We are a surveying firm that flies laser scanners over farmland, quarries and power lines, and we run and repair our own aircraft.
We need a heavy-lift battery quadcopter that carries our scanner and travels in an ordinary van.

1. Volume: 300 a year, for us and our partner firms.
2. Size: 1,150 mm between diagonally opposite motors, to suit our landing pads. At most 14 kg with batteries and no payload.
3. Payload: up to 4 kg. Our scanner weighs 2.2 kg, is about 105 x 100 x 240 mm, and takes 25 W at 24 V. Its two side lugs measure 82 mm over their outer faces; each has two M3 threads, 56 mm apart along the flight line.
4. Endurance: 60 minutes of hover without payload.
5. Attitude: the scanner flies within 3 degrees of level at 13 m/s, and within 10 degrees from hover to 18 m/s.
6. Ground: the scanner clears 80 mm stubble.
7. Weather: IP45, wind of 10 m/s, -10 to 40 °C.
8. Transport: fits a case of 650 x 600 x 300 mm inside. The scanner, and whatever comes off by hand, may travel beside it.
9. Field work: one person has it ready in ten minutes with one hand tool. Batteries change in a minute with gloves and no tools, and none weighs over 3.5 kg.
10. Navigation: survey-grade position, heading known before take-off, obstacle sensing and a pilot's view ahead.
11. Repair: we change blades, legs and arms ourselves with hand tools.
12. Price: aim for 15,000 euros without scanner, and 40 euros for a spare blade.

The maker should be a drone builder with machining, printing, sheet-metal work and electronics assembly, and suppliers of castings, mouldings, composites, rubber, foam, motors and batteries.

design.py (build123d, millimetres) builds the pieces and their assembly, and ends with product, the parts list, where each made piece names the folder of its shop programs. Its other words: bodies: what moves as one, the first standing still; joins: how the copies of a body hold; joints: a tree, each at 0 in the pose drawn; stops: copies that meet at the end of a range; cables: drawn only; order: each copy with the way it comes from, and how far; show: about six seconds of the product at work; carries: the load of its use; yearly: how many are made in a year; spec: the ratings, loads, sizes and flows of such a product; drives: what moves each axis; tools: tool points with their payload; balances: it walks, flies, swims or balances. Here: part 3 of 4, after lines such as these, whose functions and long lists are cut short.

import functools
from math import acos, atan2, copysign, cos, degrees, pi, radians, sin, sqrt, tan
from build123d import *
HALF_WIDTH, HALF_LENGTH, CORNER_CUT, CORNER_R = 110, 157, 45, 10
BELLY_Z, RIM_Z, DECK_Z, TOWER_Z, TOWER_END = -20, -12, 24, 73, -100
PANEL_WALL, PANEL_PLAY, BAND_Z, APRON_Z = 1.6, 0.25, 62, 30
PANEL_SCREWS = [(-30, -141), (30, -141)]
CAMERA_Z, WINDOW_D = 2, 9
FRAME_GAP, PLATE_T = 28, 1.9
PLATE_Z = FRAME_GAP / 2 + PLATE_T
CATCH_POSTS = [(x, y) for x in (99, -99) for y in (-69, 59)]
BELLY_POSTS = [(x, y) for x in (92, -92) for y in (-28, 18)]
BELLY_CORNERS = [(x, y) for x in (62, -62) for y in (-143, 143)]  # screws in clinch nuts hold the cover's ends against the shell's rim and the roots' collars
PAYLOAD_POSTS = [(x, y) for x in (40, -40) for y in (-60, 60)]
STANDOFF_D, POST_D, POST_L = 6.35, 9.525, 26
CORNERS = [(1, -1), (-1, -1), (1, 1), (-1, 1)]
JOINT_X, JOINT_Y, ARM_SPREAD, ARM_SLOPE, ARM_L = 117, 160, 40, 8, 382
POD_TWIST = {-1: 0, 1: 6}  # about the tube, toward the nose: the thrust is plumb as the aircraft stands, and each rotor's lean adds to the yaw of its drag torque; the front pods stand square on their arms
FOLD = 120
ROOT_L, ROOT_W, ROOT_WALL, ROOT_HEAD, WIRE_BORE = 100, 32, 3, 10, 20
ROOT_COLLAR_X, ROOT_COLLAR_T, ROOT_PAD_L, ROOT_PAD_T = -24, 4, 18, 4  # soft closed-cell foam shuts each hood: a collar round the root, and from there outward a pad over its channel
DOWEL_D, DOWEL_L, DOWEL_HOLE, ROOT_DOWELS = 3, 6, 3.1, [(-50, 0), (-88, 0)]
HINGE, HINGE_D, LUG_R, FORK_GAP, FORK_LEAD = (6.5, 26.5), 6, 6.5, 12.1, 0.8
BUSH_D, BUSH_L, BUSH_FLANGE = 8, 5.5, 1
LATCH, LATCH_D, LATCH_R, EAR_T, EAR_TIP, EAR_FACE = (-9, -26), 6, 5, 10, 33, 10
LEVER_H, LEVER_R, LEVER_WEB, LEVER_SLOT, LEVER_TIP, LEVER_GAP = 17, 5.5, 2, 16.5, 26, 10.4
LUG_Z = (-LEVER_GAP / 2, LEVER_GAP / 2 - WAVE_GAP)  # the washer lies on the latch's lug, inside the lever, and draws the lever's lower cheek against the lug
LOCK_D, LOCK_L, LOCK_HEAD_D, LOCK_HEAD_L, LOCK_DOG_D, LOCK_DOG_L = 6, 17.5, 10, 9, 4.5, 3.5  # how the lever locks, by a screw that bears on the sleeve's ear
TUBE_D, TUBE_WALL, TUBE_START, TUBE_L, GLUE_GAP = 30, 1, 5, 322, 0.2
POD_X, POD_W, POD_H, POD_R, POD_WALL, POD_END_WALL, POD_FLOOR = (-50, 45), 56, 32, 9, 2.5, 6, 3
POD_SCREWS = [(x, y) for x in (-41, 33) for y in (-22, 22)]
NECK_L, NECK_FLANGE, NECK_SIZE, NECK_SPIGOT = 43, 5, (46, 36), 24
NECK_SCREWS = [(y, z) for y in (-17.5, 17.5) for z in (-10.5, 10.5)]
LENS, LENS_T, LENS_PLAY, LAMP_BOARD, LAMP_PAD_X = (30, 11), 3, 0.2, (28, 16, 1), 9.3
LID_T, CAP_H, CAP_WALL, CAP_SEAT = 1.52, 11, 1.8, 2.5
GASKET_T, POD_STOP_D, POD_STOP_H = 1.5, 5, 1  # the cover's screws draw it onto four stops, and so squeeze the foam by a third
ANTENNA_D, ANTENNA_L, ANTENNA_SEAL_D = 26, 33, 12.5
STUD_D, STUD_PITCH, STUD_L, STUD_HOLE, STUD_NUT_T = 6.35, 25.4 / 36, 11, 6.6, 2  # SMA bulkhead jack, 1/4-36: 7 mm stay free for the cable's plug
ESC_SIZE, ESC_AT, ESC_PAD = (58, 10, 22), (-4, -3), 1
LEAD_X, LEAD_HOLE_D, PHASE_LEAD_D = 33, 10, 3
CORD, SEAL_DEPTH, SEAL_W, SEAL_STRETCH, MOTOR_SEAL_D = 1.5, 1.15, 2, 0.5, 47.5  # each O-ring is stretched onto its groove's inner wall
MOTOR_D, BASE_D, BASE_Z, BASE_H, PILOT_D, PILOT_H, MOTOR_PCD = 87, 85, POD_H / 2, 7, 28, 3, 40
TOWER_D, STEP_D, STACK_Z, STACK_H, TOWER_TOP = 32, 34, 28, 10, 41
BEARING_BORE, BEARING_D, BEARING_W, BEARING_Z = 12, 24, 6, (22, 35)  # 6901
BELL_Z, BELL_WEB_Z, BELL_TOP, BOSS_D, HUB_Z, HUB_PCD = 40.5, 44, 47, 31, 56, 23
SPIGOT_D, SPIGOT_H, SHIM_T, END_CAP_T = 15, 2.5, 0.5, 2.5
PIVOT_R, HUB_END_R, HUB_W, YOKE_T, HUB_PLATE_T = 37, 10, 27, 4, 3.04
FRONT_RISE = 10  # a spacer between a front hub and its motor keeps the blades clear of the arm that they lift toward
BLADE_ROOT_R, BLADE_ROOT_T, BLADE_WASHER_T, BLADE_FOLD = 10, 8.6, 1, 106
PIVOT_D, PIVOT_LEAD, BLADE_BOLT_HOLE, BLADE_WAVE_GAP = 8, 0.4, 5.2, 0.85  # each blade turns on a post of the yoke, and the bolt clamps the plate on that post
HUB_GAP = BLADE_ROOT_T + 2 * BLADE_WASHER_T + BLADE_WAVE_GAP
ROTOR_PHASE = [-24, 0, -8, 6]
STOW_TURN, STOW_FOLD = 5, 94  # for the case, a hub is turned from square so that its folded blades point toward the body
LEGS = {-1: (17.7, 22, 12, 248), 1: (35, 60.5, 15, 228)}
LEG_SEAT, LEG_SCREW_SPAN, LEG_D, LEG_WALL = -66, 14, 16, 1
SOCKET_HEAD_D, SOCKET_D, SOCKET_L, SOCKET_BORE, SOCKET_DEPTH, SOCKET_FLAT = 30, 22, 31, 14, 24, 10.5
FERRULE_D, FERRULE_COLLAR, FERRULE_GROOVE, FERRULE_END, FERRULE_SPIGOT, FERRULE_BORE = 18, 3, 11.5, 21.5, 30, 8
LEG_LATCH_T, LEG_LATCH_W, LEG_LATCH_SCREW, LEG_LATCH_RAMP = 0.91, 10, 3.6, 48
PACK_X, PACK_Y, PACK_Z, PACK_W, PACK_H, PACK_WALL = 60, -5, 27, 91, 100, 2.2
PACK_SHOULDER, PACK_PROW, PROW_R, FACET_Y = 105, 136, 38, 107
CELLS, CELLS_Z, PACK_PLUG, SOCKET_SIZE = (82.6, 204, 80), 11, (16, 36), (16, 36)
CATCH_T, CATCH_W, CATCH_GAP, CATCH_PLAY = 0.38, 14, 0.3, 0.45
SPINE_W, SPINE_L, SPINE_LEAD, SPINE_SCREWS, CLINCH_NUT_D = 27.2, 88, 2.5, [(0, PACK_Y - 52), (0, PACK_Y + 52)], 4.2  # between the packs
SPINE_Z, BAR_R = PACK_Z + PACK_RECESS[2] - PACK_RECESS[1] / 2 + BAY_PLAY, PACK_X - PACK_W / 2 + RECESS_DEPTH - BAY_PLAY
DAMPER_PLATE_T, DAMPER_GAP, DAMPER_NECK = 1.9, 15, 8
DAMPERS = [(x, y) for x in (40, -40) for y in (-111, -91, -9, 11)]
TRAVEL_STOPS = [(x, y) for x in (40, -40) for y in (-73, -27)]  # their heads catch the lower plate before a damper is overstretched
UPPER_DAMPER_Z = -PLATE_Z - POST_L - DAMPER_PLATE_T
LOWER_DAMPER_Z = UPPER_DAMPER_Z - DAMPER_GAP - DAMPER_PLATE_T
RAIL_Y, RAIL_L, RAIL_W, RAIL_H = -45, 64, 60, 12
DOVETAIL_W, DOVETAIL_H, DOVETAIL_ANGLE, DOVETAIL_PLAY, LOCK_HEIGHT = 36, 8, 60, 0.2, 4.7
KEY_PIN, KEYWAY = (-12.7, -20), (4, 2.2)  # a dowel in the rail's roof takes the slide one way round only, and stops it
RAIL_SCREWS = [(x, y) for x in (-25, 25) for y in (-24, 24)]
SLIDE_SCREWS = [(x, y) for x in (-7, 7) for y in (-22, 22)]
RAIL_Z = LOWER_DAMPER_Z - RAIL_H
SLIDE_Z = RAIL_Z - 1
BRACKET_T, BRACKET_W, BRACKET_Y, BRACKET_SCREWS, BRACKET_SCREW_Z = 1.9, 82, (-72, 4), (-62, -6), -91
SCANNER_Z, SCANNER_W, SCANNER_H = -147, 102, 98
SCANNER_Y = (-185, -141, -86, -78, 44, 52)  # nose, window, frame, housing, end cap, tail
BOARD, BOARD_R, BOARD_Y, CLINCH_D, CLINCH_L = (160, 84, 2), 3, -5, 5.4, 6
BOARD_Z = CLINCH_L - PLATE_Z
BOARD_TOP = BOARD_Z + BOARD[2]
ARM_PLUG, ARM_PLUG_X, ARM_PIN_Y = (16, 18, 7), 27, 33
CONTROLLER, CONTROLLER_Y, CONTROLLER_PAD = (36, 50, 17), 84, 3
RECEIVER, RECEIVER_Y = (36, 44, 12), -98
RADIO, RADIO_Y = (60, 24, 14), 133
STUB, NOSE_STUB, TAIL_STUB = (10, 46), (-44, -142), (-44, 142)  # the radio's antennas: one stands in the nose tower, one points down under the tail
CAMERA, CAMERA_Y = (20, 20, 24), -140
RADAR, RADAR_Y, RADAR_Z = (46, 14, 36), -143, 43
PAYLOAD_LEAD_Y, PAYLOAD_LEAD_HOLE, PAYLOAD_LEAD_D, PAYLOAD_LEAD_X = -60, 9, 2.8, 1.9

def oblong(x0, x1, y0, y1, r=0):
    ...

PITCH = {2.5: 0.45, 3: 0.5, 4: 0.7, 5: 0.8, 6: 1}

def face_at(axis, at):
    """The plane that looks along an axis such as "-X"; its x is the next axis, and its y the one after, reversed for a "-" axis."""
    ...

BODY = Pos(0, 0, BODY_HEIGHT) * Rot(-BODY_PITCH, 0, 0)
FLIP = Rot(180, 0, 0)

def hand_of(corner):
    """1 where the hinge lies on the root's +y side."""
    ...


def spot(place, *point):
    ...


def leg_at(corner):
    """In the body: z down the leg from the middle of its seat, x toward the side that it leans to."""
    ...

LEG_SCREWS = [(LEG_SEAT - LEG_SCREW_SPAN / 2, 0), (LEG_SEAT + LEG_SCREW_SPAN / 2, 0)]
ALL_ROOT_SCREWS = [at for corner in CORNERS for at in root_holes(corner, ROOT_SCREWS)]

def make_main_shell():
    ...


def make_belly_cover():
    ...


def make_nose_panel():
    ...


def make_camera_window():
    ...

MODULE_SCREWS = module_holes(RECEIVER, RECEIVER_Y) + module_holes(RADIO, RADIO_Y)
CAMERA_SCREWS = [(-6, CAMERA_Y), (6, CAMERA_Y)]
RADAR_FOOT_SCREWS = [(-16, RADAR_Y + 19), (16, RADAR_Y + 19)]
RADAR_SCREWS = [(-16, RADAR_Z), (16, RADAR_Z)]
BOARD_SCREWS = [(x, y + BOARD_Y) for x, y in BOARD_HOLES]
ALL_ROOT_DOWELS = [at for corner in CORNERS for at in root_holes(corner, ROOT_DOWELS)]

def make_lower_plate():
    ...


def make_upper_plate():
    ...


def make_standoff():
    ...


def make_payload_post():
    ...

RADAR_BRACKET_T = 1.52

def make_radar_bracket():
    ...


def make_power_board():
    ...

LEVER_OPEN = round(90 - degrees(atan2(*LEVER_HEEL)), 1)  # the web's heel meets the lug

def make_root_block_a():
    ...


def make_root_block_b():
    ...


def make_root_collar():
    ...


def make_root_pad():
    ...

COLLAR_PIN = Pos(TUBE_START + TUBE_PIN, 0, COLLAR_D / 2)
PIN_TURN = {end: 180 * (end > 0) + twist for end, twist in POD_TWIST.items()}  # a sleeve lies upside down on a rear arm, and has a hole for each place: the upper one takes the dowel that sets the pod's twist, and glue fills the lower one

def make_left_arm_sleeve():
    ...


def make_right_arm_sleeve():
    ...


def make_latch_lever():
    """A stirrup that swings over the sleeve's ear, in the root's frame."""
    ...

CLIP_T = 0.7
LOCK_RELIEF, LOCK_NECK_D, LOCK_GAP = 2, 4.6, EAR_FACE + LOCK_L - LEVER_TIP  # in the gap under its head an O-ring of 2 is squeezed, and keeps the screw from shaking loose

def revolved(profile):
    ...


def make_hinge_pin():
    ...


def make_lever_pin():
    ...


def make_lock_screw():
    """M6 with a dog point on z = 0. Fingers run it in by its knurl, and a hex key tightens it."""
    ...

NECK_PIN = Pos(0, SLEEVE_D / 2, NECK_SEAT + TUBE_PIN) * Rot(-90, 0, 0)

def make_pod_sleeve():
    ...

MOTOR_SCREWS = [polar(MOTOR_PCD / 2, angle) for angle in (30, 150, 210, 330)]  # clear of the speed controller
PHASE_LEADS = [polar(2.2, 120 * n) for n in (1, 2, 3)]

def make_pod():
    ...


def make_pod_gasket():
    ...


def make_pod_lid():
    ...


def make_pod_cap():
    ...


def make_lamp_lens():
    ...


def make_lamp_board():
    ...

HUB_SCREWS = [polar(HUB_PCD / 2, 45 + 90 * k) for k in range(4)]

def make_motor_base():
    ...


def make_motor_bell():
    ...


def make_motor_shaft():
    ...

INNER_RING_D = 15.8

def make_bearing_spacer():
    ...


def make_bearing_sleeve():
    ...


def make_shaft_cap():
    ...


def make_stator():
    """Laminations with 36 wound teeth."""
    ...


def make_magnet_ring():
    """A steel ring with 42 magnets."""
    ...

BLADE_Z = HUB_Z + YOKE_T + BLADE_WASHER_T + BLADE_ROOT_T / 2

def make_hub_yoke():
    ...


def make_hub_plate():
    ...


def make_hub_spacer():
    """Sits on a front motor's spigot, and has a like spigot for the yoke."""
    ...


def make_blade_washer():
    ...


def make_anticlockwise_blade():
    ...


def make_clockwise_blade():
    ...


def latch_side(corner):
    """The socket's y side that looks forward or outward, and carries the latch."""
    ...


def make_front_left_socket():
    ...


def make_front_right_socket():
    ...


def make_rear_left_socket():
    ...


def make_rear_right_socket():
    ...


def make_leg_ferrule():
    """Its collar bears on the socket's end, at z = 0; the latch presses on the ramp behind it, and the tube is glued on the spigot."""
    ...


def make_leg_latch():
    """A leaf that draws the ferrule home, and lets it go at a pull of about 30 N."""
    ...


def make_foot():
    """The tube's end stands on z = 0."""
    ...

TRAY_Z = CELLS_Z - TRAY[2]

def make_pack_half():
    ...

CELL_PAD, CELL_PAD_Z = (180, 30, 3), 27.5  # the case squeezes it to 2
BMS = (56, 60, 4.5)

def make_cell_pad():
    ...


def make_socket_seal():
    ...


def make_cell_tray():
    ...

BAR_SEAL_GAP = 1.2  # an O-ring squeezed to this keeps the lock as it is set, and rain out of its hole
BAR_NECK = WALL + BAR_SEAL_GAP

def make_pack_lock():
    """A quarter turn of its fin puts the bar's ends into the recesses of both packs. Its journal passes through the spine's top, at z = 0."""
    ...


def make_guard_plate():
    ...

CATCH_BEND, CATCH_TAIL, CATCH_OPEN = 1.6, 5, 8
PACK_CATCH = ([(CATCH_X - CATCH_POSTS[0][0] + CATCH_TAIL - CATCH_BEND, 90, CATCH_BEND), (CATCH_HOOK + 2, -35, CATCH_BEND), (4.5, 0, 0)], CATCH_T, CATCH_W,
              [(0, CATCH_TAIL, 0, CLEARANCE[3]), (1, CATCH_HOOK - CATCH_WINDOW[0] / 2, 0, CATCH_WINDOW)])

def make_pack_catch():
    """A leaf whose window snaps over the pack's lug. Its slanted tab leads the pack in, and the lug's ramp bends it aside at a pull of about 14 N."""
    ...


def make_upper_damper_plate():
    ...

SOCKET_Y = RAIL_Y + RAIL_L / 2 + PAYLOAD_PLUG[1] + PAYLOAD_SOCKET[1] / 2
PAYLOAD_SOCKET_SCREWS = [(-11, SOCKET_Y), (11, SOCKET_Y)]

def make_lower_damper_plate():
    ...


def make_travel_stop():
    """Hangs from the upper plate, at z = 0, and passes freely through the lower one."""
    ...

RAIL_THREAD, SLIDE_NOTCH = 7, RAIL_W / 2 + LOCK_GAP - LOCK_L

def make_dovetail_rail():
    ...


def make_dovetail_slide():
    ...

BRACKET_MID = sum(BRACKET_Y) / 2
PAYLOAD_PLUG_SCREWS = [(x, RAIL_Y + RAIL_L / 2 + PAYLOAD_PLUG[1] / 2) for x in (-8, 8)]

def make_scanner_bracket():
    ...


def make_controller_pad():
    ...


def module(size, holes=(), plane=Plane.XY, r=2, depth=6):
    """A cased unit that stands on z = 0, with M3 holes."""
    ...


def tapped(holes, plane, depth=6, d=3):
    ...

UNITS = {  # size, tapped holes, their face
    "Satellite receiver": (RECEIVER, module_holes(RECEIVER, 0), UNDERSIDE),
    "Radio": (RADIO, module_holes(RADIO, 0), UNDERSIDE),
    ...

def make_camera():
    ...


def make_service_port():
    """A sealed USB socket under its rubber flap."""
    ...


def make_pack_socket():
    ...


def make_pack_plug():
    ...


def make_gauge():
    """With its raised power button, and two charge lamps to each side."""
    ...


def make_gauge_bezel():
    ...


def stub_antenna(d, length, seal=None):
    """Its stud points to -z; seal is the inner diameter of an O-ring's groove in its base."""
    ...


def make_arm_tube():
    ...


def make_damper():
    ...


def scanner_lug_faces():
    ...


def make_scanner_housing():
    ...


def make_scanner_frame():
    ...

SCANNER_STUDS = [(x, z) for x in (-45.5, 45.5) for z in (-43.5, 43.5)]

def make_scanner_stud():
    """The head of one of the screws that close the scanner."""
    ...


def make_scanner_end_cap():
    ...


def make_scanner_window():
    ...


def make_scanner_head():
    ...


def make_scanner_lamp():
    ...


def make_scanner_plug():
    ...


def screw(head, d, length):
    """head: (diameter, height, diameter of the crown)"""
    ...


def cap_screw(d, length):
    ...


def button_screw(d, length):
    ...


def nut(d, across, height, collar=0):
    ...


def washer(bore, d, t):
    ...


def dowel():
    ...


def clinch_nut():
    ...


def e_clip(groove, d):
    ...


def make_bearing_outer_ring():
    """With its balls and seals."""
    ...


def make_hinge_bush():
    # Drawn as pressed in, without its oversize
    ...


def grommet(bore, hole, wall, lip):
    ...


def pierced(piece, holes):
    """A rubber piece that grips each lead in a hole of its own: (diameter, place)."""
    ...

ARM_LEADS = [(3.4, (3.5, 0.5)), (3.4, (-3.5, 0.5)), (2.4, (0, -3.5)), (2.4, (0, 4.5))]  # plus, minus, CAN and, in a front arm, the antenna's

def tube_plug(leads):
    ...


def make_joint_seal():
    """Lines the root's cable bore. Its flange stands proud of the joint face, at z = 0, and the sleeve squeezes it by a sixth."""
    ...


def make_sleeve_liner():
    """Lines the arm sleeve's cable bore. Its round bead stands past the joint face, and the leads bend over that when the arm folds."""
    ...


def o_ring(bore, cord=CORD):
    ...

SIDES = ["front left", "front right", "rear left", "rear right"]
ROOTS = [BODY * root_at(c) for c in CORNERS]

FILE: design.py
HINGES = [root * Pos(HINGE[0], HINGE[1] * hand_of(c)) for root, c in zip(ROOTS, CORNERS)]
LATCHES = [root * Pos(LATCH[0], LATCH[1] * hand_of(c)) for root, c in zip(ROOTS, CORNERS)]
LEVERS = [root if hand_of(c) > 0 else root * FLIP for root, c in zip(ROOTS, CORNERS)]
ALONG_X = Plane.YZ.location
LOCKS = [*[lever * Pos(EAR_FACE, LATCH[1]) * ALONG_X for lever in LEVERS], BODY * Pos(SLIDE_NOTCH, RAIL_Y, RAIL_Z + LOCK_HEIGHT) * ALONG_X]
TUBES = [root * Rot(180 * (c[1] > 0), 0, 0) * Rot(0, ARM_SLOPE, 0) for root, c in zip(ROOTS, CORNERS)]
LEAD_WAYS = [root * Rot(0, -ARM_SLOPE * c[1], 0) for root, c in zip(ROOTS, CORNERS)]
PODS = [tube * Pos(ARM_L, 0) * Rot(180 + c[0] * POD_TWIST[c[1]], 0, 0) for tube, c in zip(TUBES, CORNERS)]
TWISTED = [tube * Rot(c[0] * PIN_TURN[c[1]], 0, 0) for tube, c in zip(TUBES, CORNERS)]
NECKS = [tube * Pos(ARM_L, 0) * FLIP * face_at("-X", POD_X[0]).location for tube in TWISTED]
TUBE_PINS = [pin for tube, neck in zip(TWISTED, NECKS) for pin in (tube * COLLAR_PIN, neck * NECK_PIN)]
COVERS = [pod * Pos(0, 0, -POD_H / 2 - POD_STOP_H) * FLIP for pod in PODS]
ROTORS = [pod * Rot(0, 0, 90 + phase) for pod, phase in zip(PODS, ROTOR_PHASE)]
HUBS = [rotor * Pos(0, 0, FRONT_RISE * (k < 2)) for k, rotor in enumerate(ROTORS)]
BLADE_PIVOTS = [hub * Rot(0, 0, turn) * Pos(PIVOT_R, 0) for hub in HUBS for turn in (0, 180)]
BLADES = [pivot * Pos(0, 0, BLADE_Z) * Rot(180 * (k < 4), 0, 0) for k, pivot in enumerate(BLADE_PIVOTS)]
SOCKETS = [BODY * leg_at(c) for c in CORNERS]
FERRULES = [socket * Pos(0, 0, LEGS[c[1]][2] + SOCKET_L) for socket, c in zip(SOCKETS, CORNERS)]
LEG_LATCHES = [socket * Plane((0, latch_side(c) * SOCKET_FLAT, LEGS[c[1]][2] - 0.3), (0, 0, 1), (0, latch_side(c), 0)).location for socket, c in zip(SOCKETS, CORNERS)]
PACKS = [BODY * Pos(x, PACK_Y, PACK_Z) for x in (PACK_X, -PACK_X)]
PACK_HALVES = [pack * Rot(0, 0, turn) for pack in PACKS for turn in (0, 180)]
CATCHES = [BODY * Pos(x, y, DECK_Z) * Rot(0, 0, 180 * (x < 0)) * Pos(-CATCH_TAIL, 0) for x, y in CATCH_POSTS]
BREATHERS = [pack * Pos(0, FACET_Y + 9, PACK_H - 9) * Rot(-45, 0, 0) for pack in PACKS]
PACK_LOCK = BODY * Pos(0, PACK_Y, SPINE_Z)
STUBS = [BODY * Pos(*NOSE_STUB, PLATE_Z), BODY * Pos(*TAIL_STUB, -PLATE_Z) * FLIP]
SCANNER = BODY * Pos(0, 0, SCANNER_Z)
ESC_Y = POD_WALL + ESC_PAD - POD_W / 2
PLUG_YS = {side: BOARD_Y + side * (BOARD[1] / 2 - ARM_PLUG[1] / 2 + 4) for side in (-1, 1)}
COMPASS = (20, 12, 5)
EYE = BODY * Pos(0, 1.25 - HALF_LENGTH, CAMERA_Z) * Rot(90, 0, 0)


def over(places, z, frame=BODY):
    return [frame * Pos(*at, z) for at in places]


def under(places, z, frame=BODY):
    return [frame * Pos(*at, z) * FLIP for at in places]


def tube(d, wall, length):
    return revolved(oblong(d / 2 - wall, d / 2, 0, length))


if __name__ == "__main__":
    root_a, root_b, left_sleeve, right_sleeve = make_root_block_a(), make_root_block_b(), make_left_arm_sleeve(), make_right_arm_sleeve()
    clockwise, anticlockwise = make_clockwise_blade(), make_anticlockwise_blade()
    m3x6, m3x8, m3x12, m3x16, m4x8 = button_screw(3, 6), button_screw(3, 8), button_screw(3, 12), button_screw(3, 16), button_screw(4, 8)
    m3x10_cap, wave_washer, large_wave_washer, clip, pin = cap_screw(3, 10), washer(6.4, 12, 0.5), washer(8.4, 16, 0.5), e_clip(5, 11), dowel()

    def copies(piece, places):
        return [place * piece for place in places]

    assembly = Compound(children=[
        BODY * Pos(0, 0, -PLATE_Z) * make_lower_plate(),  # Lower plate-1

        BODY * Pos(0, 0, FRAME_GAP / 2) * make_upper_plate(),  # Upper plate-1
        *copies(root_a, [ROOTS[0], ROOTS[3]]),  # Root block A
        *copies(root_b, [ROOTS[1], ROOTS[2]]),  # Root block B
        *copies(pin, over(ALL_ROOT_DOWELS, 0.2 - PLATE_Z)),  # Root dowel
        *copies(make_root_collar(), [root * Pos(ROOT_COLLAR_X - ROOT_COLLAR_T, 0) * ALONG_X for root in ROOTS]),  # Root collar
        *copies(make_root_pad(), [root * Pos(ROOT_COLLAR_X, 0, FRAME_GAP / 2) for root in ROOTS]),  # Root pad
        *copies(make_standoff(), over(CATCH_POSTS + BELLY_POSTS, -FRAME_GAP / 2)),  # Standoff
        *copies(m3x8, under(ALL_ROOT_SCREWS + CATCH_POSTS, -PLATE_Z)),  # Lower frame screw
        *copies(m3x8, over(ALL_ROOT_SCREWS + BELLY_POSTS, PLATE_Z)),  # Upper frame screw
        BODY * make_main_shell(),  # Main shell-1
        BODY * make_belly_cover(),  # Belly cover-1
        BODY * make_nose_panel(),  # Nose panel-1
        *copies(screw((5.5, 2.4, 3.6), 2.9, 9.5), over(PANEL_SCREWS, TOWER_Z + PANEL_WALL)),  # Panel screw
        *copies(m3x12, under(BELLY_POSTS + BELLY_CORNERS, BELLY_Z)),  # Belly screw
        *copies(clinch_nut(), over(BELLY_CORNERS, -FRAME_GAP / 2)),  # Belly nut
        *copies(make_pack_catch(), CATCHES),  # Pack catch
        *copies(m3x16, over(CATCH_POSTS, DECK_Z + CATCH_T)),  # Shell screw
        *copies(m3x12, over(SPINE_SCREWS, DECK_Z)),  # Spine screw
        *copies(clinch_nut(), under(SPINE_SCREWS, FRAME_GAP / 2)),  # Spine nut
        PACK_LOCK * make_pack_lock(),  # Pack lock-1
        PACK_LOCK * Pos(0, 0, BAR_SEAL_GAP / 2 - BAR_NECK) * o_ring(7.5),  # Pack lock seal-1
        EYE * make_camera_window(),  # Camera window-1
        BODY * make_service_port(),  # Service port-1
        BODY * Pos(0, PAYLOAD_LEAD_Y, BELLY_Z) * pierced(grommet(0, PAYLOAD_LEAD_HOLE, -BELLY_Z - FRAME_GAP / 2, 5.7), [(PAYLOAD_LEAD_D, (side * PAYLOAD_LEAD_X, 0)) for side in (1, -1)]),  # Grommet-1
        BODY * Pos(0, BOARD_Y, BOARD_Z) * make_power_board(),  # Power board-1
        *copies(washer(3, CLINCH_D, CLINCH_L), over(BOARD_SCREWS, -PLATE_Z)),  # Board standoff
        *copies(m3x6, over(BOARD_SCREWS, BOARD_TOP)),  # Board screw
        *copies(make_pack_socket(), over([(PACK_X, PACK_Y), (-PACK_X, PACK_Y)], BOARD_TOP)),  # Pack socket
        *copies(make_socket_seal(), over([(PACK_X, PACK_Y), (-PACK_X, PACK_Y)], DECK_Z)),  # Socket seal
        *copies(module(ARM_PLUG, r=1), over([(x * ARM_PLUG_X, PLUG_YS[y]) for x, y in CORNERS], BOARD_TOP)),  # Arm connector
        BODY * Pos(0, CONTROLLER_Y, -FRAME_GAP / 2) * make_controller_pad(),  # Controller pad-1
        BODY * Pos(0, CONTROLLER_Y, CONTROLLER_PAD - FRAME_GAP / 2) * module(CONTROLLER, r=3),  # Flight controller-1
        BODY * Pos(0, RECEIVER_Y, -FRAME_GAP / 2) * module(*UNITS["Satellite receiver"]),  # Satellite receiver-1
        BODY * Pos(0, RADIO_Y, -FRAME_GAP / 2) * module(*UNITS["Radio"]),  # Radio-1
        *copies(m3x6, under(MODULE_SCREWS, -PLATE_Z)),  # Module screw
        *copies(stub_antenna(*STUB), STUBS),  # Radio antenna
        BODY * Pos(0, CAMERA_Y, FRAME_GAP / 2 - CAMERA[2]) * make_camera(),  # Camera-1
        *copies(m3x6, over(CAMERA_SCREWS, PLATE_Z)),  # Camera screw
        BODY * Pos(0, RADAR_FOOT_SCREWS[0][1] + 5, PLATE_Z) * Rot(0, 0, -90) * make_radar_bracket(),  # Radar bracket-1
        *copies(button_screw(3, 10), over(RADAR_FOOT_SCREWS, PLATE_Z + RADAR_BRACKET_T)),  # Radar foot screw
        *copies(nut(3, 5.5, 2.4, 4), under(RADAR_FOOT_SCREWS, FRAME_GAP / 2)),  # Radar foot nut
        BODY * Pos(0, RADAR_Y, RADAR_Z - RADAR[2] / 2) * module(*UNITS["Radar"]),  # Radar-1
        *copies(m3x6, [BODY * Pos(x, RADAR_Y + RADAR[1] / 2 + RADAR_BRACKET_T, z) * Rot(-90, 0, 0) for x, z in RADAR_SCREWS]),  # Radar screw
        BODY * Pos(0, RADAR_Y, RADAR_Z + RADAR[2] / 2) * module(COMPASS),  # Compass-1
        *copies(make_hinge_bush(), [hinge * turn * Pos(0, 0, -EAR_T / 2 - BUSH_FLANGE) for hinge in HINGES for turn in (Pos(), FLIP)]),  # Hinge bush
        *copies(make_joint_seal(), [root * ALONG_X for root in ROOTS]),  # Joint seal
        *copies(make_hinge_pin(), [hinge * Pos(0, 0, FRAME_GAP / 2) for hinge in HINGES]),  # Hinge pin
        *copies(clip, [hinge * Pos(0, 0, -FRAME_GAP / 2 - 0.125 - CLIP_T) * Rot(0, 0, 180) for hinge in HINGES]),  # Hinge clip
        *copies(make_latch_lever(), LEVERS),  # Latch lever
        *copies(make_lever_pin(), [latch * Pos(0, 0, LEVER_H / 2) for latch in LATCHES]),  # Lever pin
        *copies(wave_washer, [latch * Pos(0, 0, LUG_Z[1]) for latch in LATCHES]),  # Lever wave washer
        *copies(clip, [latch * Pos(0, 0, -LEVER_H / 2 - 0.125 - CLIP_T) * Rot(0, 0, 180) for latch in LATCHES]),  # Lever clip
        *copies(make_lock_screw(), LOCKS),  # Lock screw
        *copies(o_ring(LOCK_D - 0.5, 2), [lock * Pos(0, 0, LOCK_L - LOCK_GAP / 2) for lock in LOCKS]),  # Lock ring
        *copies(left_sleeve, TUBES[0::2]),  # Left arm sleeve
        *copies(right_sleeve, TUBES[1::2]),  # Right arm sleeve
        *copies(make_sleeve_liner(), [arm * ALONG_X for arm in TUBES]),  # Sleeve liner
        *copies(make_arm_tube(), [arm * Pos(TUBE_START, 0) * ALONG_X for arm in TWISTED]),  # Arm tube
        *copies(pin, [place * FLIP for place in TUBE_PINS]),  # Tube pin
        *copies(make_pod_sleeve(), NECKS),  # Pod sleeve
        *copies(tube_plug(ARM_LEADS), [arm * Pos(TUBE_START + TUBE_L, 0) * ALONG_X for arm in LEAD_WAYS[:2]]),  # Front tube plug
        *copies(tube_plug(ARM_LEADS[:3]), [arm * Pos(TUBE_START + TUBE_L, 0) * ALONG_X for arm in LEAD_WAYS[2:]]),  # Rear tube plug
        *copies(m3x10_cap, [place for neck in NECKS for place in over(NECK_SCREWS, NECK_FLANGE, neck)]),  # Pod sleeve screw
        *copies(make_pod(), PODS),  # Pod
        *copies(make_pod_gasket(), [pod * Pos(0, 0, -(POD_H + POD_STOP_H + GASKET_T) / 2) for pod in PODS]),  # Pod gasket
        *copies(make_pod_cap(), COVERS[:2]),  # Pod cap
        *copies(make_pod_lid(), COVERS[2:]),  # Pod lid
        *copies(m3x8, [place for k, cover in enumerate(COVERS) for place in over(POD_SCREWS, CAP_SEAT if k < 2 else LID_T, cover)]),  # Cover screw
        *copies(stub_antenna(ANTENNA_D, ANTENNA_L, ANTENNA_SEAL_D), [cover * Pos(0, 0, CAP_H) for cover in COVERS[:2]]),  # Satellite antenna
        *copies(o_ring(ANTENNA_SEAL_D - SEAL_STRETCH), [cover * Pos(0, 0, CAP_H + SEAL_DEPTH / 2) for cover in COVERS[:2]]),  # Antenna seal
        *copies(nut(STUD_D, 8, STUD_NUT_T), [cover * Pos(0, 0, CAP_H - CAP_WALL - STUD_NUT_T) for cover in COVERS[:2]] + [stub * Pos(0, 0, -PLATE_T - STUD_NUT_T) for stub in STUBS]),  # Antenna nut
        *copies(module((ESC_SIZE[0], ESC_SIZE[2], ESC_PAD)), [pod * Pos(ESC_AT[0], ESC_Y - ESC_PAD, ESC_AT[1]) * Rot(-90, 0, 0) for pod in PODS]),  # Thermal pad
        *copies(module((ESC_SIZE[0], ESC_SIZE[2], ESC_SIZE[1])), [pod * Pos(ESC_AT[0], ESC_Y, ESC_AT[1]) * Rot(-90, 0, 0) for pod in PODS]),  # Speed controller
        *copies(make_lamp_board(), [pod * Pos(POD_X[1] - POD_END_WALL + 1 - LAMP_BOARD[2], 0) * ALONG_X for pod in PODS]),  # Lamp board
        *copies(make_lamp_lens(), [pod * Pos(POD_X[1] - LENS_T, 0) * ALONG_X for pod in PODS]),  # Lamp lens
        *copies(pierced(grommet(0, LEAD_HOLE_D, POD_FLOOR, 5.7), [(PHASE_LEAD_D, at) for at in PHASE_LEADS]), [pod * Pos(LEAD_X, 0, POD_H / 2 - POD_FLOOR) for pod in PODS]),  # Lead grommet
        *copies(o_ring(NECK_SPIGOT - SEAL_STRETCH), [neck * Pos(0, 0, -SEAL_DEPTH / 2) for neck in NECKS]),  # Sleeve seal
        *copies(o_ring(MOTOR_SEAL_D - SEAL_STRETCH), [pod * Pos(0, 0, BASE_Z - SEAL_DEPTH / 2) for pod in PODS]),  # Motor seal
        *copies(make_motor_base(), PODS),  # Motor base
        *copies(cap_screw(4, 8), [place for pod in PODS for place in under(MOTOR_SCREWS, POD_H / 2 - POD_FLOOR, pod)]),  # Motor screw
        *copies(make_stator(), PODS),  # Stator
        *copies(make_bearing_outer_ring(), [pod * Pos(0, 0, z) for pod in PODS for z in BEARING_Z]),  # Bearing outer ring
        *copies(washer(BEARING_BORE, INNER_RING_D, BEARING_W), [pod * Pos(0, 0, z) for pod in PODS for z in BEARING_Z]),  # Bearing inner ring
        *copies(make_magnet_ring(), ROTORS),  # Magnet ring
        *copies(make_motor_bell(), ROTORS),  # Motor bell
        *copies(make_motor_shaft(), ROTORS),  # Motor shaft
        *copies(make_bearing_spacer(), [rotor * Pos(0, 0, BEARING_Z[1] + BEARING_W) for rotor in ROTORS]),  # Bearing spacer
        *copies(make_bearing_sleeve(), [rotor * Pos(0, 0, BEARING_Z[0] + BEARING_W) for rotor in ROTORS]),  # Bearing sleeve
        *copies(washer(BEARING_BORE + 0.1, 16, SHIM_T), [rotor * Pos(0, 0, BEARING_Z[1] - SHIM_T) for rotor in ROTORS]),  # Shim
        *copies(make_shaft_cap(), [rotor * Pos(0, 0, BEARING_Z[0] - END_CAP_T) for rotor in ROTORS] + [PACK_LOCK * Pos(0, 0, -BAR_NECK - END_CAP_T)]),  # Shaft cap
        *copies(m4x8, [rotor * Pos(0, 0, BEARING_Z[0] - END_CAP_T) * FLIP for rotor in ROTORS] + [PACK_LOCK * Pos(0, 0, -BAR_NECK - END_CAP_T) * FLIP]),  # Shaft screw
        *copies(make_hub_spacer(), [rotor * Pos(0, 0, HUB_Z) for rotor in ROTORS[:2]]),  # Hub spacer
        *copies(make_hub_yoke(), [hub * Pos(0, 0, HUB_Z) for hub in HUBS]),  # Hub yoke
        *copies(cap_screw(3, 20), [place for hub in HUBS[:2] for place in over(HUB_SCREWS, HUB_Z + YOKE_T, hub)]),  # Front hub screw
        *copies(m3x10_cap, [place for hub in HUBS[2:] for place in over(HUB_SCREWS, HUB_Z + YOKE_T, hub)]),  # Rear hub screw
        *copies(make_hub_plate(), [hub * Pos(0, 0, HUB_Z + YOKE_T + HUB_GAP) for hub in HUBS]),  # Hub plate
        *copies(clockwise, BLADES[:2] + BLADES[6:]),  # Clockwise blade
        *copies(anticlockwise, BLADES[2:6]),  # Anticlockwise blade
        *copies(make_blade_washer(), [pivot * Pos(0, 0, z) for pivot in BLADE_PIVOTS for z in (HUB_Z + YOKE_T, BLADE_Z + BLADE_ROOT_T / 2)]),  # Blade washer
        *copies(large_wave_washer, [pivot * Pos(0, 0, HUB_Z + YOKE_T + HUB_GAP - BLADE_WAVE_GAP) for pivot in BLADE_PIVOTS]),  # Blade wave washer
        *copies(cap_screw(5, 25), [pivot * Pos(0, 0, HUB_Z + YOKE_T + HUB_GAP + HUB_PLATE_T) for pivot in BLADE_PIVOTS]),  # Blade bolt
        *copies(nut(5, 8, 4.7, 6.2), [pivot * Pos(0, 0, HUB_Z) * FLIP for pivot in BLADE_PIVOTS]),  # Blade nut
        SOCKETS[0] * make_front_left_socket(),  # Front left socket-1
        SOCKETS[1] * make_front_right_socket(),  # Front right socket-1
        SOCKETS[2] * make_rear_left_socket(),  # Rear left socket-1
        SOCKETS[3] * make_rear_right_socket(),  # Rear right socket-1
        *copies(cap_screw(4, 10), [place for root in ROOTS for place in over(LEG_SCREWS, ROOT_WALL - FRAME_GAP / 2, root)]),  # Socket screw
        *copies(make_leg_latch(), LEG_LATCHES),  # Leg latch
        *copies(button_screw(3, 5), [latch * Pos(LEG_LATCH_SCREW + 0.3, 0, LEG_LATCH_T) for latch in LEG_LATCHES]),  # Leg latch screw
        *copies(make_leg_ferrule(), FERRULES),  # Leg ferrule
        *copies(tube(LEG_D, LEG_WALL, LEGS[-1][3]), [ferrule * Pos(0, 0, FERRULE_END) for ferrule in FERRULES[:2]]),  # Front leg tube
        *copies(tube(LEG_D, LEG_WALL, LEGS[1][3]), [ferrule * Pos(0, 0, FERRULE_END) for ferrule in FERRULES[2:]]),  # Rear leg tube
        *copies(make_foot(), [ferrule * Pos(0, 0, FERRULE_END + LEGS[c[1]][3]) for ferrule, c in zip(FERRULES, CORNERS)]),  # Foot
        *copies(make_pack_half(), PACK_HALVES),  # Pack half
        *copies(module(CELLS), [pack * Pos(0, 0, CELLS_Z) for pack in PACKS]),  # Cell block
        *copies(make_cell_tray(), [pack * Pos(0, 0, TRAY_Z) for pack in PACKS]),  # Cell tray
        *copies(make_cell_pad(), [half * Pos((CELLS[0] / 2 + PACK_W / 2 - PACK_WALL - CELL_PAD[2]) / 2, 0, CELL_PAD_Z) * ALONG_X for half in PACK_HALVES]),  # Cell pad
        *copies(module(BMS), [pack * Pos(0, 0, CELLS_Z + CELLS[2]) for pack in PACKS]),  # Protection board
        *copies(make_guard_plate(), [pack * Pos(0, 0, CELLS_Z + CELLS[2] + BMS[2]) for pack in PACKS]),  # Guard plate
        *copies(make_pack_plug(), PACKS),  # Pack plug
        *copies(make_gauge(), PACKS),  # Gauge
        *copies(make_gauge_bezel(), PACKS),  # Gauge bezel
        *copies(revolved(oblong(0, 4.5, 0, 0.3)), BREATHERS),  # Breather
        *copies(make_payload_post(), over(PAYLOAD_POSTS, -PLATE_Z - POST_L)),  # Payload post
        *copies(m4x8, over(PAYLOAD_POSTS, -FRAME_GAP / 2) + under(PAYLOAD_POSTS, UPPER_DAMPER_Z)),  # Post screw
        BODY * Pos(0, 0, UPPER_DAMPER_Z) * make_upper_damper_plate(),  # Upper damper plate-1
        *copies(make_damper(), over(DAMPERS, UPPER_DAMPER_Z - DAMPER_GAP)),  # Damper
        BODY * Pos(0, 0, LOWER_DAMPER_Z) * make_lower_damper_plate(),  # Lower damper plate-1
        *copies(make_travel_stop(), over(TRAVEL_STOPS, UPPER_DAMPER_Z)),  # Travel stop
        *copies(m3x8, over(TRAVEL_STOPS, UPPER_DAMPER_Z + DAMPER_PLATE_T)),  # Travel stop screw
        BODY * Pos(0, RAIL_Y, RAIL_Z) * make_dovetail_rail(),  # Dovetail rail-1
        BODY * Pos(KEY_PIN[0], RAIL_Y + KEY_PIN[1], LOWER_DAMPER_Z - DOWEL_L) * pin,  # Key pin-1
        *copies(m3x8, over([(x, y + RAIL_Y) for x, y in RAIL_SCREWS], LOWER_DAMPER_Z + DAMPER_PLATE_T)),  # Rail screw
        BODY * Pos(0, SOCKET_Y, RAIL_Z) * module(*UNITS["Payload socket"]),  # Payload socket-1
        *copies(m3x6, over(PAYLOAD_SOCKET_SCREWS, LOWER_DAMPER_Z + DAMPER_PLATE_T)),  # Payload socket screw
        BODY * Pos(0, RAIL_Y, SLIDE_Z) * make_dovetail_slide(),  # Dovetail slide-1
        BODY * Pos(0, PAYLOAD_PLUG_SCREWS[0][1], SLIDE_Z) * module(*UNITS["Payload plug"]),  # Payload plug-1
        BODY * Pos(BRACKET_W / 2 + BRACKET_T, BRACKET_MID, BRACKET_SCREW_Z - 5) * Rot(0, -90, 0) * make_scanner_bracket(),  # Scanner bracket-1
        *copies(m3x8, under([(x, y + RAIL_Y) for x, y in SLIDE_SCREWS], SLIDE_Z - BRACKET_T)),  # Slide screw
        *copies(m3x6, under(PAYLOAD_PLUG_SCREWS, SLIDE_Z - BRACKET_T)),  # Payload plug screw
        *copies(m3x8, [BODY * Pos(side * (BRACKET_W / 2 + BRACKET_T), y, BRACKET_SCREW_Z) * Rot(0, 90 * side, 0) for side in (1, -1) for y in BRACKET_SCREWS]),  # Scanner screw
        SCANNER * make_scanner_housing(),  # Scanner housing-1
        SCANNER * make_scanner_frame(),  # Scanner frame-1
        *copies(make_scanner_stud(), over(SCANNER_STUDS, -SCANNER_Y[2], SCANNER * Plane.XZ.location)),  # Scanner stud
        SCANNER * make_scanner_window(),  # Scanner window-1
        SCANNER * make_scanner_head(),  # Scanner head-1
        SCANNER * make_scanner_lamp(),  # Scanner lamp-1
        SCANNER * make_scanner_end_cap(),  # Scanner end cap-1
        SCANNER * make_scanner_plug(),  # Scanner plug-1
    ])


# ---------------------------------------------------------------- the product
def way(place, *direction):
    return tuple(b - a for a, b in zip(spot(place, 0, 0, 0), spot(place, *direction)))


def every(name, count, group=0):
    """The copies of one arm, rotor or pack."""
    return [f"{name}-{group * count + k + 1}" for k in range(count)]


def one(name, k=0):
    return f"{name}-{k + 1}"


def put(names, place=None, direction=(0, 0, 1), travel=30):
    step = {"put": [names] if isinstance(names, str) else names}
    return {**step, "from": way(place, *direction), "travel": travel} if place else step


def group(name, *steps):
    return {"group": name, "steps": list(steps)}


def made(name, material, finish, **more):
    return name, {"folder": name.lower().replace(" ", "_"), "material": material, "finish": finish, **more}


def bought(name, what, finish=None, material=None, grams=None, **more):
    given = {"bought": what, "finish": finish, "material": material, "grams": grams, **more}
    if name in UNITS:
        given["threads"] = tapped(*UNITS[name][1:])
    return name, {key: value for key, value in given.items() if value is not None}


def thread(male, d, z0, z1, pitch=None):
    return [{"male": male, "d": d, "pitch": pitch or PITCH[d], "from": (0, 0, z0), "to": (0, 0, z1)}]


UP, DOWN, OUT, IN = (0, 0, 1), (0, 0, -1), (1, 0, 0), (-1, 0, 0)
AL6061, AL7075, AL5052 = "aluminium 6061-T6", "aluminium 7075-T6", "aluminium 5052-H32"
BLACK, SHELL, STEEL = "#303032 anodised", "#333335 plastic", "stainless steel"
SCANNER_UNIT, MOTOR_KIT, GAUGE_UNIT = "laser scanner with inertial unit, 24 V 25 W, IP64", "frameless outrunner motor 7810, 36 slots 42 magnets, 100 rpm/V, 48 V 30 A", "membrane power button with charge gauge, 5 V"
PIECES = dict([
    made("Lower plate", AL7075, BLACK), made("Upper plate", AL7075, BLACK), made("Root block A", AL7075, BLACK), made("Root block B", AL7075, BLACK), made("Standoff", AL6061, BLACK),
    made("Main shell", "PC-ABS", SHELL), made("Belly cover", "PC-ABS", SHELL), made("Nose panel", "PC-ABS", "#6cc488 plastic"), made("Camera window", "acrylic", "clear"),
    made("Pack catch", "stainless spring steel 301", STEEL, flexible=True), made("Power board", "FR4", "green plastic"), made("Controller pad", "foam", "black foam"), made("Radar bracket", AL5052, "aluminium"),
    made("Hinge pin", "stainless steel 420", STEEL), made("Latch lever", AL7075, "#6cc488 anodised"), made("Lever pin", AL7075, "#25b062 anodised"),
    made("Lock screw", "stainless steel 303", STEEL, threads=thread(True, LOCK_D, LOCK_DOG_L, LOCK_L - LOCK_RELIEF)),
    made("Left arm sleeve", AL7075, BLACK), made("Right arm sleeve", AL7075, BLACK), made("Pod sleeve", AL6061, BLACK), made("Pod", AL6061, BLACK),
    made("Pod gasket", "foam", "black foam"), made("Pod cap", "PC", SHELL), made("Pod lid", AL5052, BLACK), made("Lamp board", "FR4", "white plastic"), made("Lamp lens", "acrylic", "clear"),
    made("Motor base", AL6061, BLACK), made("Motor bell", AL6061, BLACK), made("Motor shaft", "stainless steel 420", STEEL), made("Bearing spacer", AL7075, "aluminium"), made("Bearing sleeve", AL7075, "aluminium"), made("Shaft cap", AL7075, "aluminium"),
    made("Hub yoke", AL7075, BLACK), made("Hub plate", AL7075, BLACK), made("Hub spacer", AL6061, BLACK), made("Clockwise blade", "PA6-GF30", "#2c2c2e plastic"), made("Anticlockwise blade", "PA6-GF30", "#2c2c2e plastic"), made("Blade washer", "acetal (POM)", "black plastic"),
    *[made(f"{side.capitalize()} socket", AL6061, BLACK) for side in SIDES], made("Leg latch", "stainless spring steel 301", STEEL, flexible=True), made("Leg ferrule", AL7075, BLACK), made("Foot", "rubber EPDM", "black rubber"),
    made("Pack half", "PC V0", "#38383a plastic"), made("Cell pad", "foam", "black foam"), made("Guard plate", AL5052, "aluminium"), made("Socket seal", "foam", "black foam"), made("Cell tray", "PC V0", "black plastic"), made("Pack lock", AL6061, BLACK),
    made("Payload post", AL6061, BLACK), made("Travel stop", AL6061, BLACK), made("Upper damper plate", AL7075, BLACK), made("Lower damper plate", AL7075, BLACK), made("Dovetail rail", AL6061, BLACK), made("Dovetail slide", AL6061, BLACK), made("Scanner bracket", AL5052, "#77797a anodised"),
    made("Root collar", "foam", "black foam"), made("Root pad", "foam", "black foam"),
    *[bought(name, "ISO7380 M3x8", "blackened steel") for name in ("Lower frame screw", "Upper frame screw", "Cover screw", "Rail screw", "Slide screw", "Scanner screw", "Travel stop screw")],
    *[bought(name, "ISO2338 3x6", STEEL) for name in ("Root dowel", "Tube pin", "Key pin")], bought("Spine screw", "ISO7380 M3x12"), bought("Spine nut", "CLINCH M3"),
    *[bought(name, "ISO7380 M3x6") for name in ("Board screw", "Module screw", "Camera screw", "Radar screw", "Payload socket screw", "Payload plug screw")],
    bought("Belly screw", "ISO7380 M3x12"), bought("Belly nut", "CLINCH M3"), bought("Radar foot screw", "ISO7380 M3x10"), bought("Shell screw", "ISO7380 M3x16"), bought("Leg latch screw", "ISO7380 M3x5"), bought("Panel screw", "TAPPING 2.9x9.5"),
    bought("Shaft screw", "ISO7380 M4x8"), bought("Post screw", "ISO7380 M4x8"), bought("Pod sleeve screw", "ISO4762 M3x10", "blackened steel"), bought("Front hub screw", "ISO4762 M3x20"), bought("Rear hub screw", "ISO4762 M3x10"), bought("Motor screw", "ISO4762 M4x8"), bought("Socket screw", "ISO4762 M4x10"),
    bought("Radar foot nut", "ISO10511 M3"), bought("Blade nut", "ISO7040 M5", "blackened steel"), bought("Hinge clip", "DIN6799 5"), bought("Lever clip", "DIN6799 5"),
    bought("Lever wave washer", "DIN137 M6"), bought("Blade wave washer", "DIN137 M8"), bought("Pack lock seal", "ORING 7.5x1.5"), bought("Bearing outer ring", "BEARING 6901"), bought("Bearing inner ring", "BEARING 6901"),
    bought("Blade bolt", "ISO4762 M5x25", "blackened steel"), bought("Sleeve liner", "EPDM sleeve grommet 13 x 18 with a round bead", "black rubber", "rubber"),
    bought("Shim", "shim ring 12 x 16 x 0.5", STEEL, "stainless steel"), bought("Hinge bush", "flanged polymer bush 6 x 8 x 5.5", "grey plastic", "nylon"),
    bought("Board standoff", "self-clinching standoff M3 x 6, hardened", STEEL, "stainless steel", threads=thread(False, 3, 0, CLINCH_L)),  # its head and groove, which lock in the plate, are left out
    bought("Sleeve seal", "ORING 23.5x1.5"), bought("Motor seal", "ORING 47x1.5"), bought("Lock ring", "ORING 5.5x2"), bought("Antenna seal", "ORING 12x1.5"), bought("Lead grommet", "EPDM grommet 10 x 3 for three leads of 3", "black rubber", "rubber"),
    bought("Joint seal", "EPDM sleeve grommet 17 x 20, flange 24 x 1.8", "black rubber", "rubber"), bought("Breather", "adhesive membrane vent 9 mm", "#38383a plastic", "PET"),

    bought("Front tube plug", "slit EPDM cable insert 20 x 8 for four leads", "black rubber", "rubber"), bought("Rear tube plug", "slit EPDM cable insert 20 x 8 for three leads", "black rubber", "rubber"),
    bought("Grommet", "slit EPDM grommet 9 x 6 for two leads of 2.8", "black rubber", "rubber"), bought("Damper", "silicone ball damper 15 mm, 15 N", "black rubber", "silicone", 3),
    bought("Arm tube", "carbon fibre tube 30 x 28, cut and drilled to order", "#38383a plastic", "carbon fibre", 46), bought("Front leg tube", "carbon fibre tube 16 x 14", "black plastic", "carbon fibre", 18), bought("Rear leg tube", "carbon fibre tube 16 x 14", "black plastic", "carbon fibre", 16),
    bought("Stator", MOTOR_KIT, "copper", "steel", 135), bought("Magnet ring", MOTOR_KIT, "#2e2e30 paint", "steel", 85),
    bought("Speed controller", "potted sensorless speed controller 12S 60 A, CAN, 5 V lamp output", "black plastic", "aluminium", 55), bought("Thermal pad", "adhesive thermal pad 58 x 22 x 1", "grey rubber", "silicone", 3),
    bought("Satellite antenna", "helical multi-band satellite antenna, 50 ohm", SHELL, "plastic", 22, threads=thread(True, STUD_D, 0, -STUD_L, STUD_PITCH)), bought("Antenna nut", "nut 1/4-36", "brass", "brass", threads=thread(False, STUD_D, 0, STUD_NUT_T, STUD_PITCH)),
    bought("Pack socket", "keyed blade battery socket with floating, finger-safe contacts, 2 power and 2 signal poles, 60 V 100 A", "black plastic", "nylon", 25), bought("Pack plug", "keyed blade battery plug, 2 power and 2 signal poles, 60 V 100 A", "black plastic", "nylon", 18),
    bought("Arm connector", "keyed connector pair XT30 2+2, 60 V 15 A, 30 A peak", "yellow plastic", "nylon", 5),
    bought("Service port", "sealed USB-C panel socket with rubber flap, 5 V", "black rubber", "rubber", 4),
    bought("Flight controller", "flight controller with three inertial units, two 5 V inputs, 4 W", "orange plastic", "aluminium", 60), bought("Satellite receiver", "dual-antenna RTK receiver, 5 V 2 W", "aluminium", "aluminium", 35),
    bought("Radio", "data and video radio, 12 V 6 W", "aluminium", "aluminium", 45), bought("Radio antenna", "stub antenna 2.4 GHz with SMA bulkhead jack", "black plastic", "plastic", 7, threads=thread(True, STUD_D, 0, -STUD_L, STUD_PITCH)), bought("Compass", "compass module, 5 V", "black plastic", "plastic", 4),
    bought("Radar", "millimetre-wave radar module, 12 V 2 W", "white plastic", "plastic", 30), bought("Camera", "pilot's camera, 12 V 1 W", "black plastic", "plastic", 12),
    bought("Cell block", "lithium polymer cell block 12S 44.4 V 17 Ah with thermistor", "#9aa0a8 plastic", "lithium polymer", 3000), bought("Protection board", "battery protection board 12S 100 A with switch, fuse, precharge and CAN voltage-match interlock", "green plastic", "FR4", 45),
    bought("Gauge", GAUGE_UNIT, "white plastic", "plastic", 2), bought("Gauge bezel", GAUGE_UNIT, "#b4b4b6 plastic", "plastic", 1),
    bought("Payload socket", "blind-mate socket, 12 poles, 24 V 3 A", "black plastic", "nylon", 6), bought("Payload plug", "blind-mate plug, 12 poles, 24 V 3 A", "black plastic", "nylon", 5),
    bought("Scanner housing", SCANNER_UNIT, "#e6e6e6 paint", "aluminium", 1450, threads=[t for holes, plane in scanner_lug_faces() for t in tapped(holes, plane, 7)]),
    bought("Scanner frame", SCANNER_UNIT, "#808082 paint", "aluminium", 86), bought("Scanner stud", SCANNER_UNIT, STEEL, "stainless steel", 1), bought("Scanner window", SCANNER_UNIT, "#0d2f28 plastic", "glass", 250), bought("Scanner head", SCANNER_UNIT, "#d2d2d4 paint", "aluminium", 300),
    bought("Scanner lamp", SCANNER_UNIT, "#5cf0b8 plastic", "plastic", 2), bought("Scanner end cap", SCANNER_UNIT, "#909092 paint", "aluminium", 100), bought("Scanner plug", SCANNER_UNIT, "black plastic", "plastic", 8),
])

ROOT_NAMES = ["Root block A-1", "Root block B-1", "Root block B-2", "Root block A-2"]
SLEEVE_NAMES = ["Left arm sleeve-1", "Right arm sleeve-1", "Left arm sleeve-2", "Right arm sleeve-2"]
COVER_NAMES = [*every("Pod cap", 2), *every("Pod lid", 2)]
BLADE_NAMES = [*every("Clockwise blade", 2), *every("Anticlockwise blade", 4), *every("Clockwise blade", 2, 1)]
HUB_SCREW_NAMES = [every(f"{end} hub screw", 4, k) for end in ("Front", "Rear") for k in range(2)]
LEG_TUBE_NAMES = [*every("Front leg tube", 2), *every("Rear leg tube", 2)]
TUBE_PLUG_NAMES = [*every("Front tube plug", 2), *every("Rear tube plug", 2)]
SCANNER_NAMES = [f"Scanner {part}-1" for part in ("housing", "frame", "window", "head", "lamp", "end cap", "plug")] + every("Scanner stud", 4)
PACK_NAMES = ["left pack", "right pack"]
LOCK_OFF, LOCK_OUT = 4 * 360, 14 * 360
bodies, joints, stops, joins, drives = {"frame": []}, [], [], [], []


def joint(name, kind, on, place, axis=UP, **more):
    joints.append({"name": name, "type": kind, "on": on, "moves": name, "at": spot(place, 0, 0, 0), "axis": way(place, *axis), **more})


def stowed(k):
    """What frees an arm for folding, and lays its blades along it."""
    side = SIDES[k]
    return {f"{side} rotor": STOW_TURN - CORNERS[k][0] * ROTOR_PHASE[k], f"{side} blade 1": STOW_FOLD, f"{side} blade 2": -STOW_FOLD, f"{side} lock": LOCK_OFF, f"{side} lever": LEVER_OPEN}


# Screws that stay in a metal thread come with a dry locking patch, which spares the plastics
for k, (side, corner) in enumerate(zip(SIDES, CORNERS)):
    arm, rotor, lever, lock, hand = f"{side} arm", f"{side} rotor", f"{side} lever", f"{side} lock", hand_of(corner)
    bodies[arm] = [SLEEVE_NAMES[k], COVER_NAMES[k], TUBE_PLUG_NAMES[k], *[one(name, k) for name in ("Sleeve liner", "Arm tube", "Pod sleeve", "Pod", "Pod gasket", "Thermal pad", "Speed controller", "Lamp board", "Lamp lens", "Lead grommet", "Sleeve seal", "Motor seal", "Motor base", "Stator")],
                   *every("Pod sleeve screw", 4, k), *every("Cover screw", 4, k), *every("Motor screw", 4, k), *every("Bearing outer ring", 2, k), *every("Hinge bush", 2, k), *every("Tube pin", 2, k),
                   *[one(name, k) for name in ("Satellite antenna", "Antenna seal", "Antenna nut") if k < 2]]
    bodies[rotor] = [*[one(name, k) for name in ("Magnet ring", "Motor bell", "Motor shaft", "Bearing spacer", "Bearing sleeve", "Shim", "Shaft cap", "Shaft screw", "Hub yoke", "Hub plate")],
                     *every("Bearing inner ring", 2, k), *HUB_SCREW_NAMES[k], *[one(name, k) for name in ("Hub spacer",) if k < 2], *every("Blade washer", 4, k), *every("Blade wave washer", 2, k), *every("Blade bolt", 2, k), *every("Blade nut", 2, k)]
    bodies[lever], bodies[lock] = [one("Latch lever", k)], [one("Lock screw", k), one("Lock ring", k)]
    first = {**stowed(k + 2), f"{SIDES[k + 2]} arm": FOLD} if k < 2 else {}  # the rear arm folds first
    joint(arm, "hinge", "frame", HINGES[k], (0, 0, hand), range=[0, FOLD], after={**first, **stowed(k)}, holds_by=[one("Lock screw", k), SLEEVE_NAMES[k]])  # spread; a folded arm is held by the case
    joint(rotor, "hinge", arm, PODS[k] * Pos(0, 0, STACK_Z), (0, 0, corner[0]))
    joint(lever, "hinge", "frame", LATCHES[k], (0, 0, -hand), range=[0, LEVER_OPEN], after={lock: LOCK_OFF}, holds_by=[one("Lever wave washer", k), one("Latch lever", k)])
    joint(lock, "screw", lever, LOCKS[k], pitch=PITCH[LOCK_D], range=[0, LOCK_OUT], comes_out=True, holds_by=[one("Lock ring", k), one("Latch lever", k)])
    stops += [{"joint": arm, "at": at, "between": [SLEEVE_NAMES[k], ROOT_NAMES[k]]} for at in (0, FOLD)]
    stops += [{"joint": lever, "at": 0, "between": [one("Latch lever", k), SLEEVE_NAMES[k]]}, {"joint": lever, "at": LEVER_OPEN, "between": [one("Latch lever", k), ROOT_NAMES[k]]}]
    for n in (2 * k, 2 * k + 1):
        name = f"{side} blade {n % 2 + 1}"
        bodies[name] = [BLADE_NAMES[n]]
        joint(name, "hinge", rotor, BLADE_PIVOTS[n] * Pos(0, 0, BLADE_Z), range=[-BLADE_FOLD, BLADE_FOLD], holds_by=[one("Blade washer", 2 * n + 1), BLADE_NAMES[n]])  # at rest; in flight its own pull holds it out
        stops += [{"joint": name, "at": at, "between": [BLADE_NAMES[n], one("Hub yoke", k)]} for at in (-BLADE_FOLD, BLADE_FOLD)]
    drives.append({"joint": rotor, "by": [one("Stator", k), one("Magnet ring", k)], "rated": 1.7, "peak": 2.9, "speed": 2800 * 6, "brake": False})  # 18 A and 31 A; the propeller takes the peak torque at this speed
    joins += [[one("Arm tube", k), SLEEVE_NAMES[k], "glue"], [one("Arm tube", k), one("Pod sleeve", k), "glue"], [one("Thermal pad", k), one("Pod", k), "glue"], [one("Speed controller", k), one("Thermal pad", k), "glue"],
              [one("Lamp board", k), one("Pod", k), "glue"], [one("Lamp lens", k), one("Pod", k), "glue"], [one("Lead grommet", k), one("Pod", k), "snap"],
              [one("Sleeve seal", k), one("Pod sleeve", k), "press"], [one("Motor seal", k), one("Pod", k), "press"], [TUBE_PLUG_NAMES[k], one("Pod sleeve", k), "press"], [one("Joint seal", k), ROOT_NAMES[k], "press"],
              *[[name, one("Motor shaft", k), "press"] for name in every("Bearing inner ring", 2, k)], [one("Stator", k), one("Motor base", k), "glue"], [one("Magnet ring", k), one("Motor bell", k), "glue"],
              [one("Motor shaft", k), one("Motor bell", k), "press"], *[[name, one("Motor base", k), "press"] for name in every("Bearing outer ring", 2, k)], *[[name, SLEEVE_NAMES[k], "press"] for name in every("Hinge bush", 2, k)],
              [one("Sleeve liner", k), SLEEVE_NAMES[k], "press"], [one("Tube pin", 2 * k), SLEEVE_NAMES[k], "press"], [one("Tube pin", 2 * k + 1), one("Pod sleeve", k), "press"], *[[name, ROOT_NAMES[k], "press"] for name in every("Root dowel", 2, k)],
              [one("Root collar", k), ROOT_NAMES[k], "glue"], [one("Root pad", k), ROOT_NAMES[k], "glue"],
              [one("Leg latch", k), one("Leg ferrule", k), "snap"], [LEG_TUBE_NAMES[k], one("Leg ferrule", k), "glue"], [one("Foot", k), LEG_TUBE_NAMES[k], "press"], [one("Arm connector", k), "Power board-1", "solder"]]

bodies["pack lock"] = ["Pack lock-1", "Pack lock seal-1", "Shaft cap-5", "Shaft screw-5"]
joint("pack lock", "hinge", "frame", PACK_LOCK, range=[0, 90], holds_by=["Pack lock seal-1", "Main shell-1"])
stops += [{"joint": "pack lock", "at": at, "between": ["Pack lock-1", "Main shell-1"]} for at in (0, 90)]
for k, pack in enumerate(PACK_NAMES):
    halves, pads, catches = every("Pack half", 2, k), every("Cell pad", 2, k), {f"{pack} catch {n + 1}": 2 * k + n for n in range(2)}
    bodies[pack] = [*halves, *pads, *[one(name, k) for name in ("Cell block", "Cell tray", "Protection board", "Guard plate", "Pack plug", "Gauge", "Gauge bezel", "Breather")]]
    for name, n in catches.items():
        bodies[name] = [one("Pack catch", n)]
        heel = CATCHES[n] * Pos(PACK_CATCH[0][0][0] + CATCH_BEND + CATCH_T / 2, 0, CATCH_BEND + CATCH_T)
        joint(name, "hinge", "frame", heel, (0, 1, 0), range=[0, CATCH_OPEN], flexes=one("Pack catch", n))
    joint(pack, "slide", "frame", PACKS[k], range=[0, 60], comes_out=True, after={"pack lock": 90, **dict.fromkeys(catches, CATCH_OPEN)}, holds_by="hand")  # seated, it is held by the lock at its inner flank, and at its outer one by two catches, which its lugs' ramps open
    stops.append({"joint": pack, "at": 0, "between": [halves[0], "Main shell-1"]})
    joins += [[*halves, "glue"], [one("Breather", k), halves[0], "glue"], [one("Socket seal", k), "Main shell-1", "glue"], *[[pad, one("Cell block", k), "glue"] for pad in pads], [pads[0], halves[0], "glue"], [one("Protection board", k), one("Cell block", k), "glue"], [one("Guard plate", k), one("Protection board", k), "glue"],
              *[[one("Pack plug", k), half, "glue"] for half in halves], [one("Cell tray", k), one("Cell block", k), "glue"], [one("Gauge", k), halves[0], "glue"], [one("Pack socket", k), "Power board-1", "solder"]]

bodies["payload"] = [*SCANNER_NAMES, "Dovetail slide-1", "Payload plug-1", "Scanner bracket-1", *every("Slide screw", 4), *every("Payload plug screw", 2), *every("Scanner screw", 4)]
bodies["payload lock"] = ["Lock screw-5", "Lock ring-5"]
joint("payload", "slide", "frame", BODY * Pos(0, RAIL_Y, RAIL_Z + DOVETAIL_H / 2), (0, -1, 0), range=[0, 80], comes_out=True, after={"payload lock": LOCK_OFF}, holds_by=["Lock screw-5", "Dovetail slide-1"])
joint("payload lock", "screw", "frame", LOCKS[4], pitch=PITCH[LOCK_D], range=[0, LOCK_OUT], comes_out=True, holds_by=["Lock ring-5", "Dovetail rail-1"])
stops.append({"joint": "payload", "at": 0, "between": ["Dovetail slide-1", "Key pin-1"]})
joins += [[name, "Lower plate-1", "press"] for name in every("Board standoff", 4) + every("Belly nut", 4)] + [[name, "Upper plate-1", "press"] for name in every("Spine nut", 2)] + [["Key pin-1", "Dovetail rail-1", "press"]]
joins += [[name, f"{plate} damper plate-1", "snap"] for name in every("Damper", len(DAMPERS)) for plate in ("Upper", "Lower")] + [[one("Antenna seal", k), one("Satellite antenna", k), "press"] for k in range(2)]
joins += [["Camera window-1", "Main shell-1", "glue"], ["Service port-1", "Main shell-1", "glue"], ["Grommet-1", "Lower plate-1", "snap"], ["Controller pad-1", "Lower plate-1", "glue"], ["Flight controller-1", "Controller pad-1", "glue"], ["Compass-1", "Radar-1", "glue"]]
for name, holes in (("Latch lever", [{"from": (LEVER_TIP, LATCH[1], 0), "to": (LEVER_SLOT, LATCH[1], 0)}]), ("Dovetail rail", [{"from": (RAIL_W / 2, 0, LOCK_HEIGHT), "to": (DOVETAIL_W / 2, 0, LOCK_HEIGHT)}])):
    PIECES[name]["threads"] = [{"male": False, "d": LOCK_D, "pitch": PITCH[LOCK_D], **hole} for hole in holes]


def lock_steps(k):
    lock = f"lock screw {k + 1}"
    return [group(lock, put(one("Lock screw", k)), put(one("Lock ring", k), LOCKS[k], DOWN, 20)), put(f"@{lock}", LOCKS[k], UP, 20)]
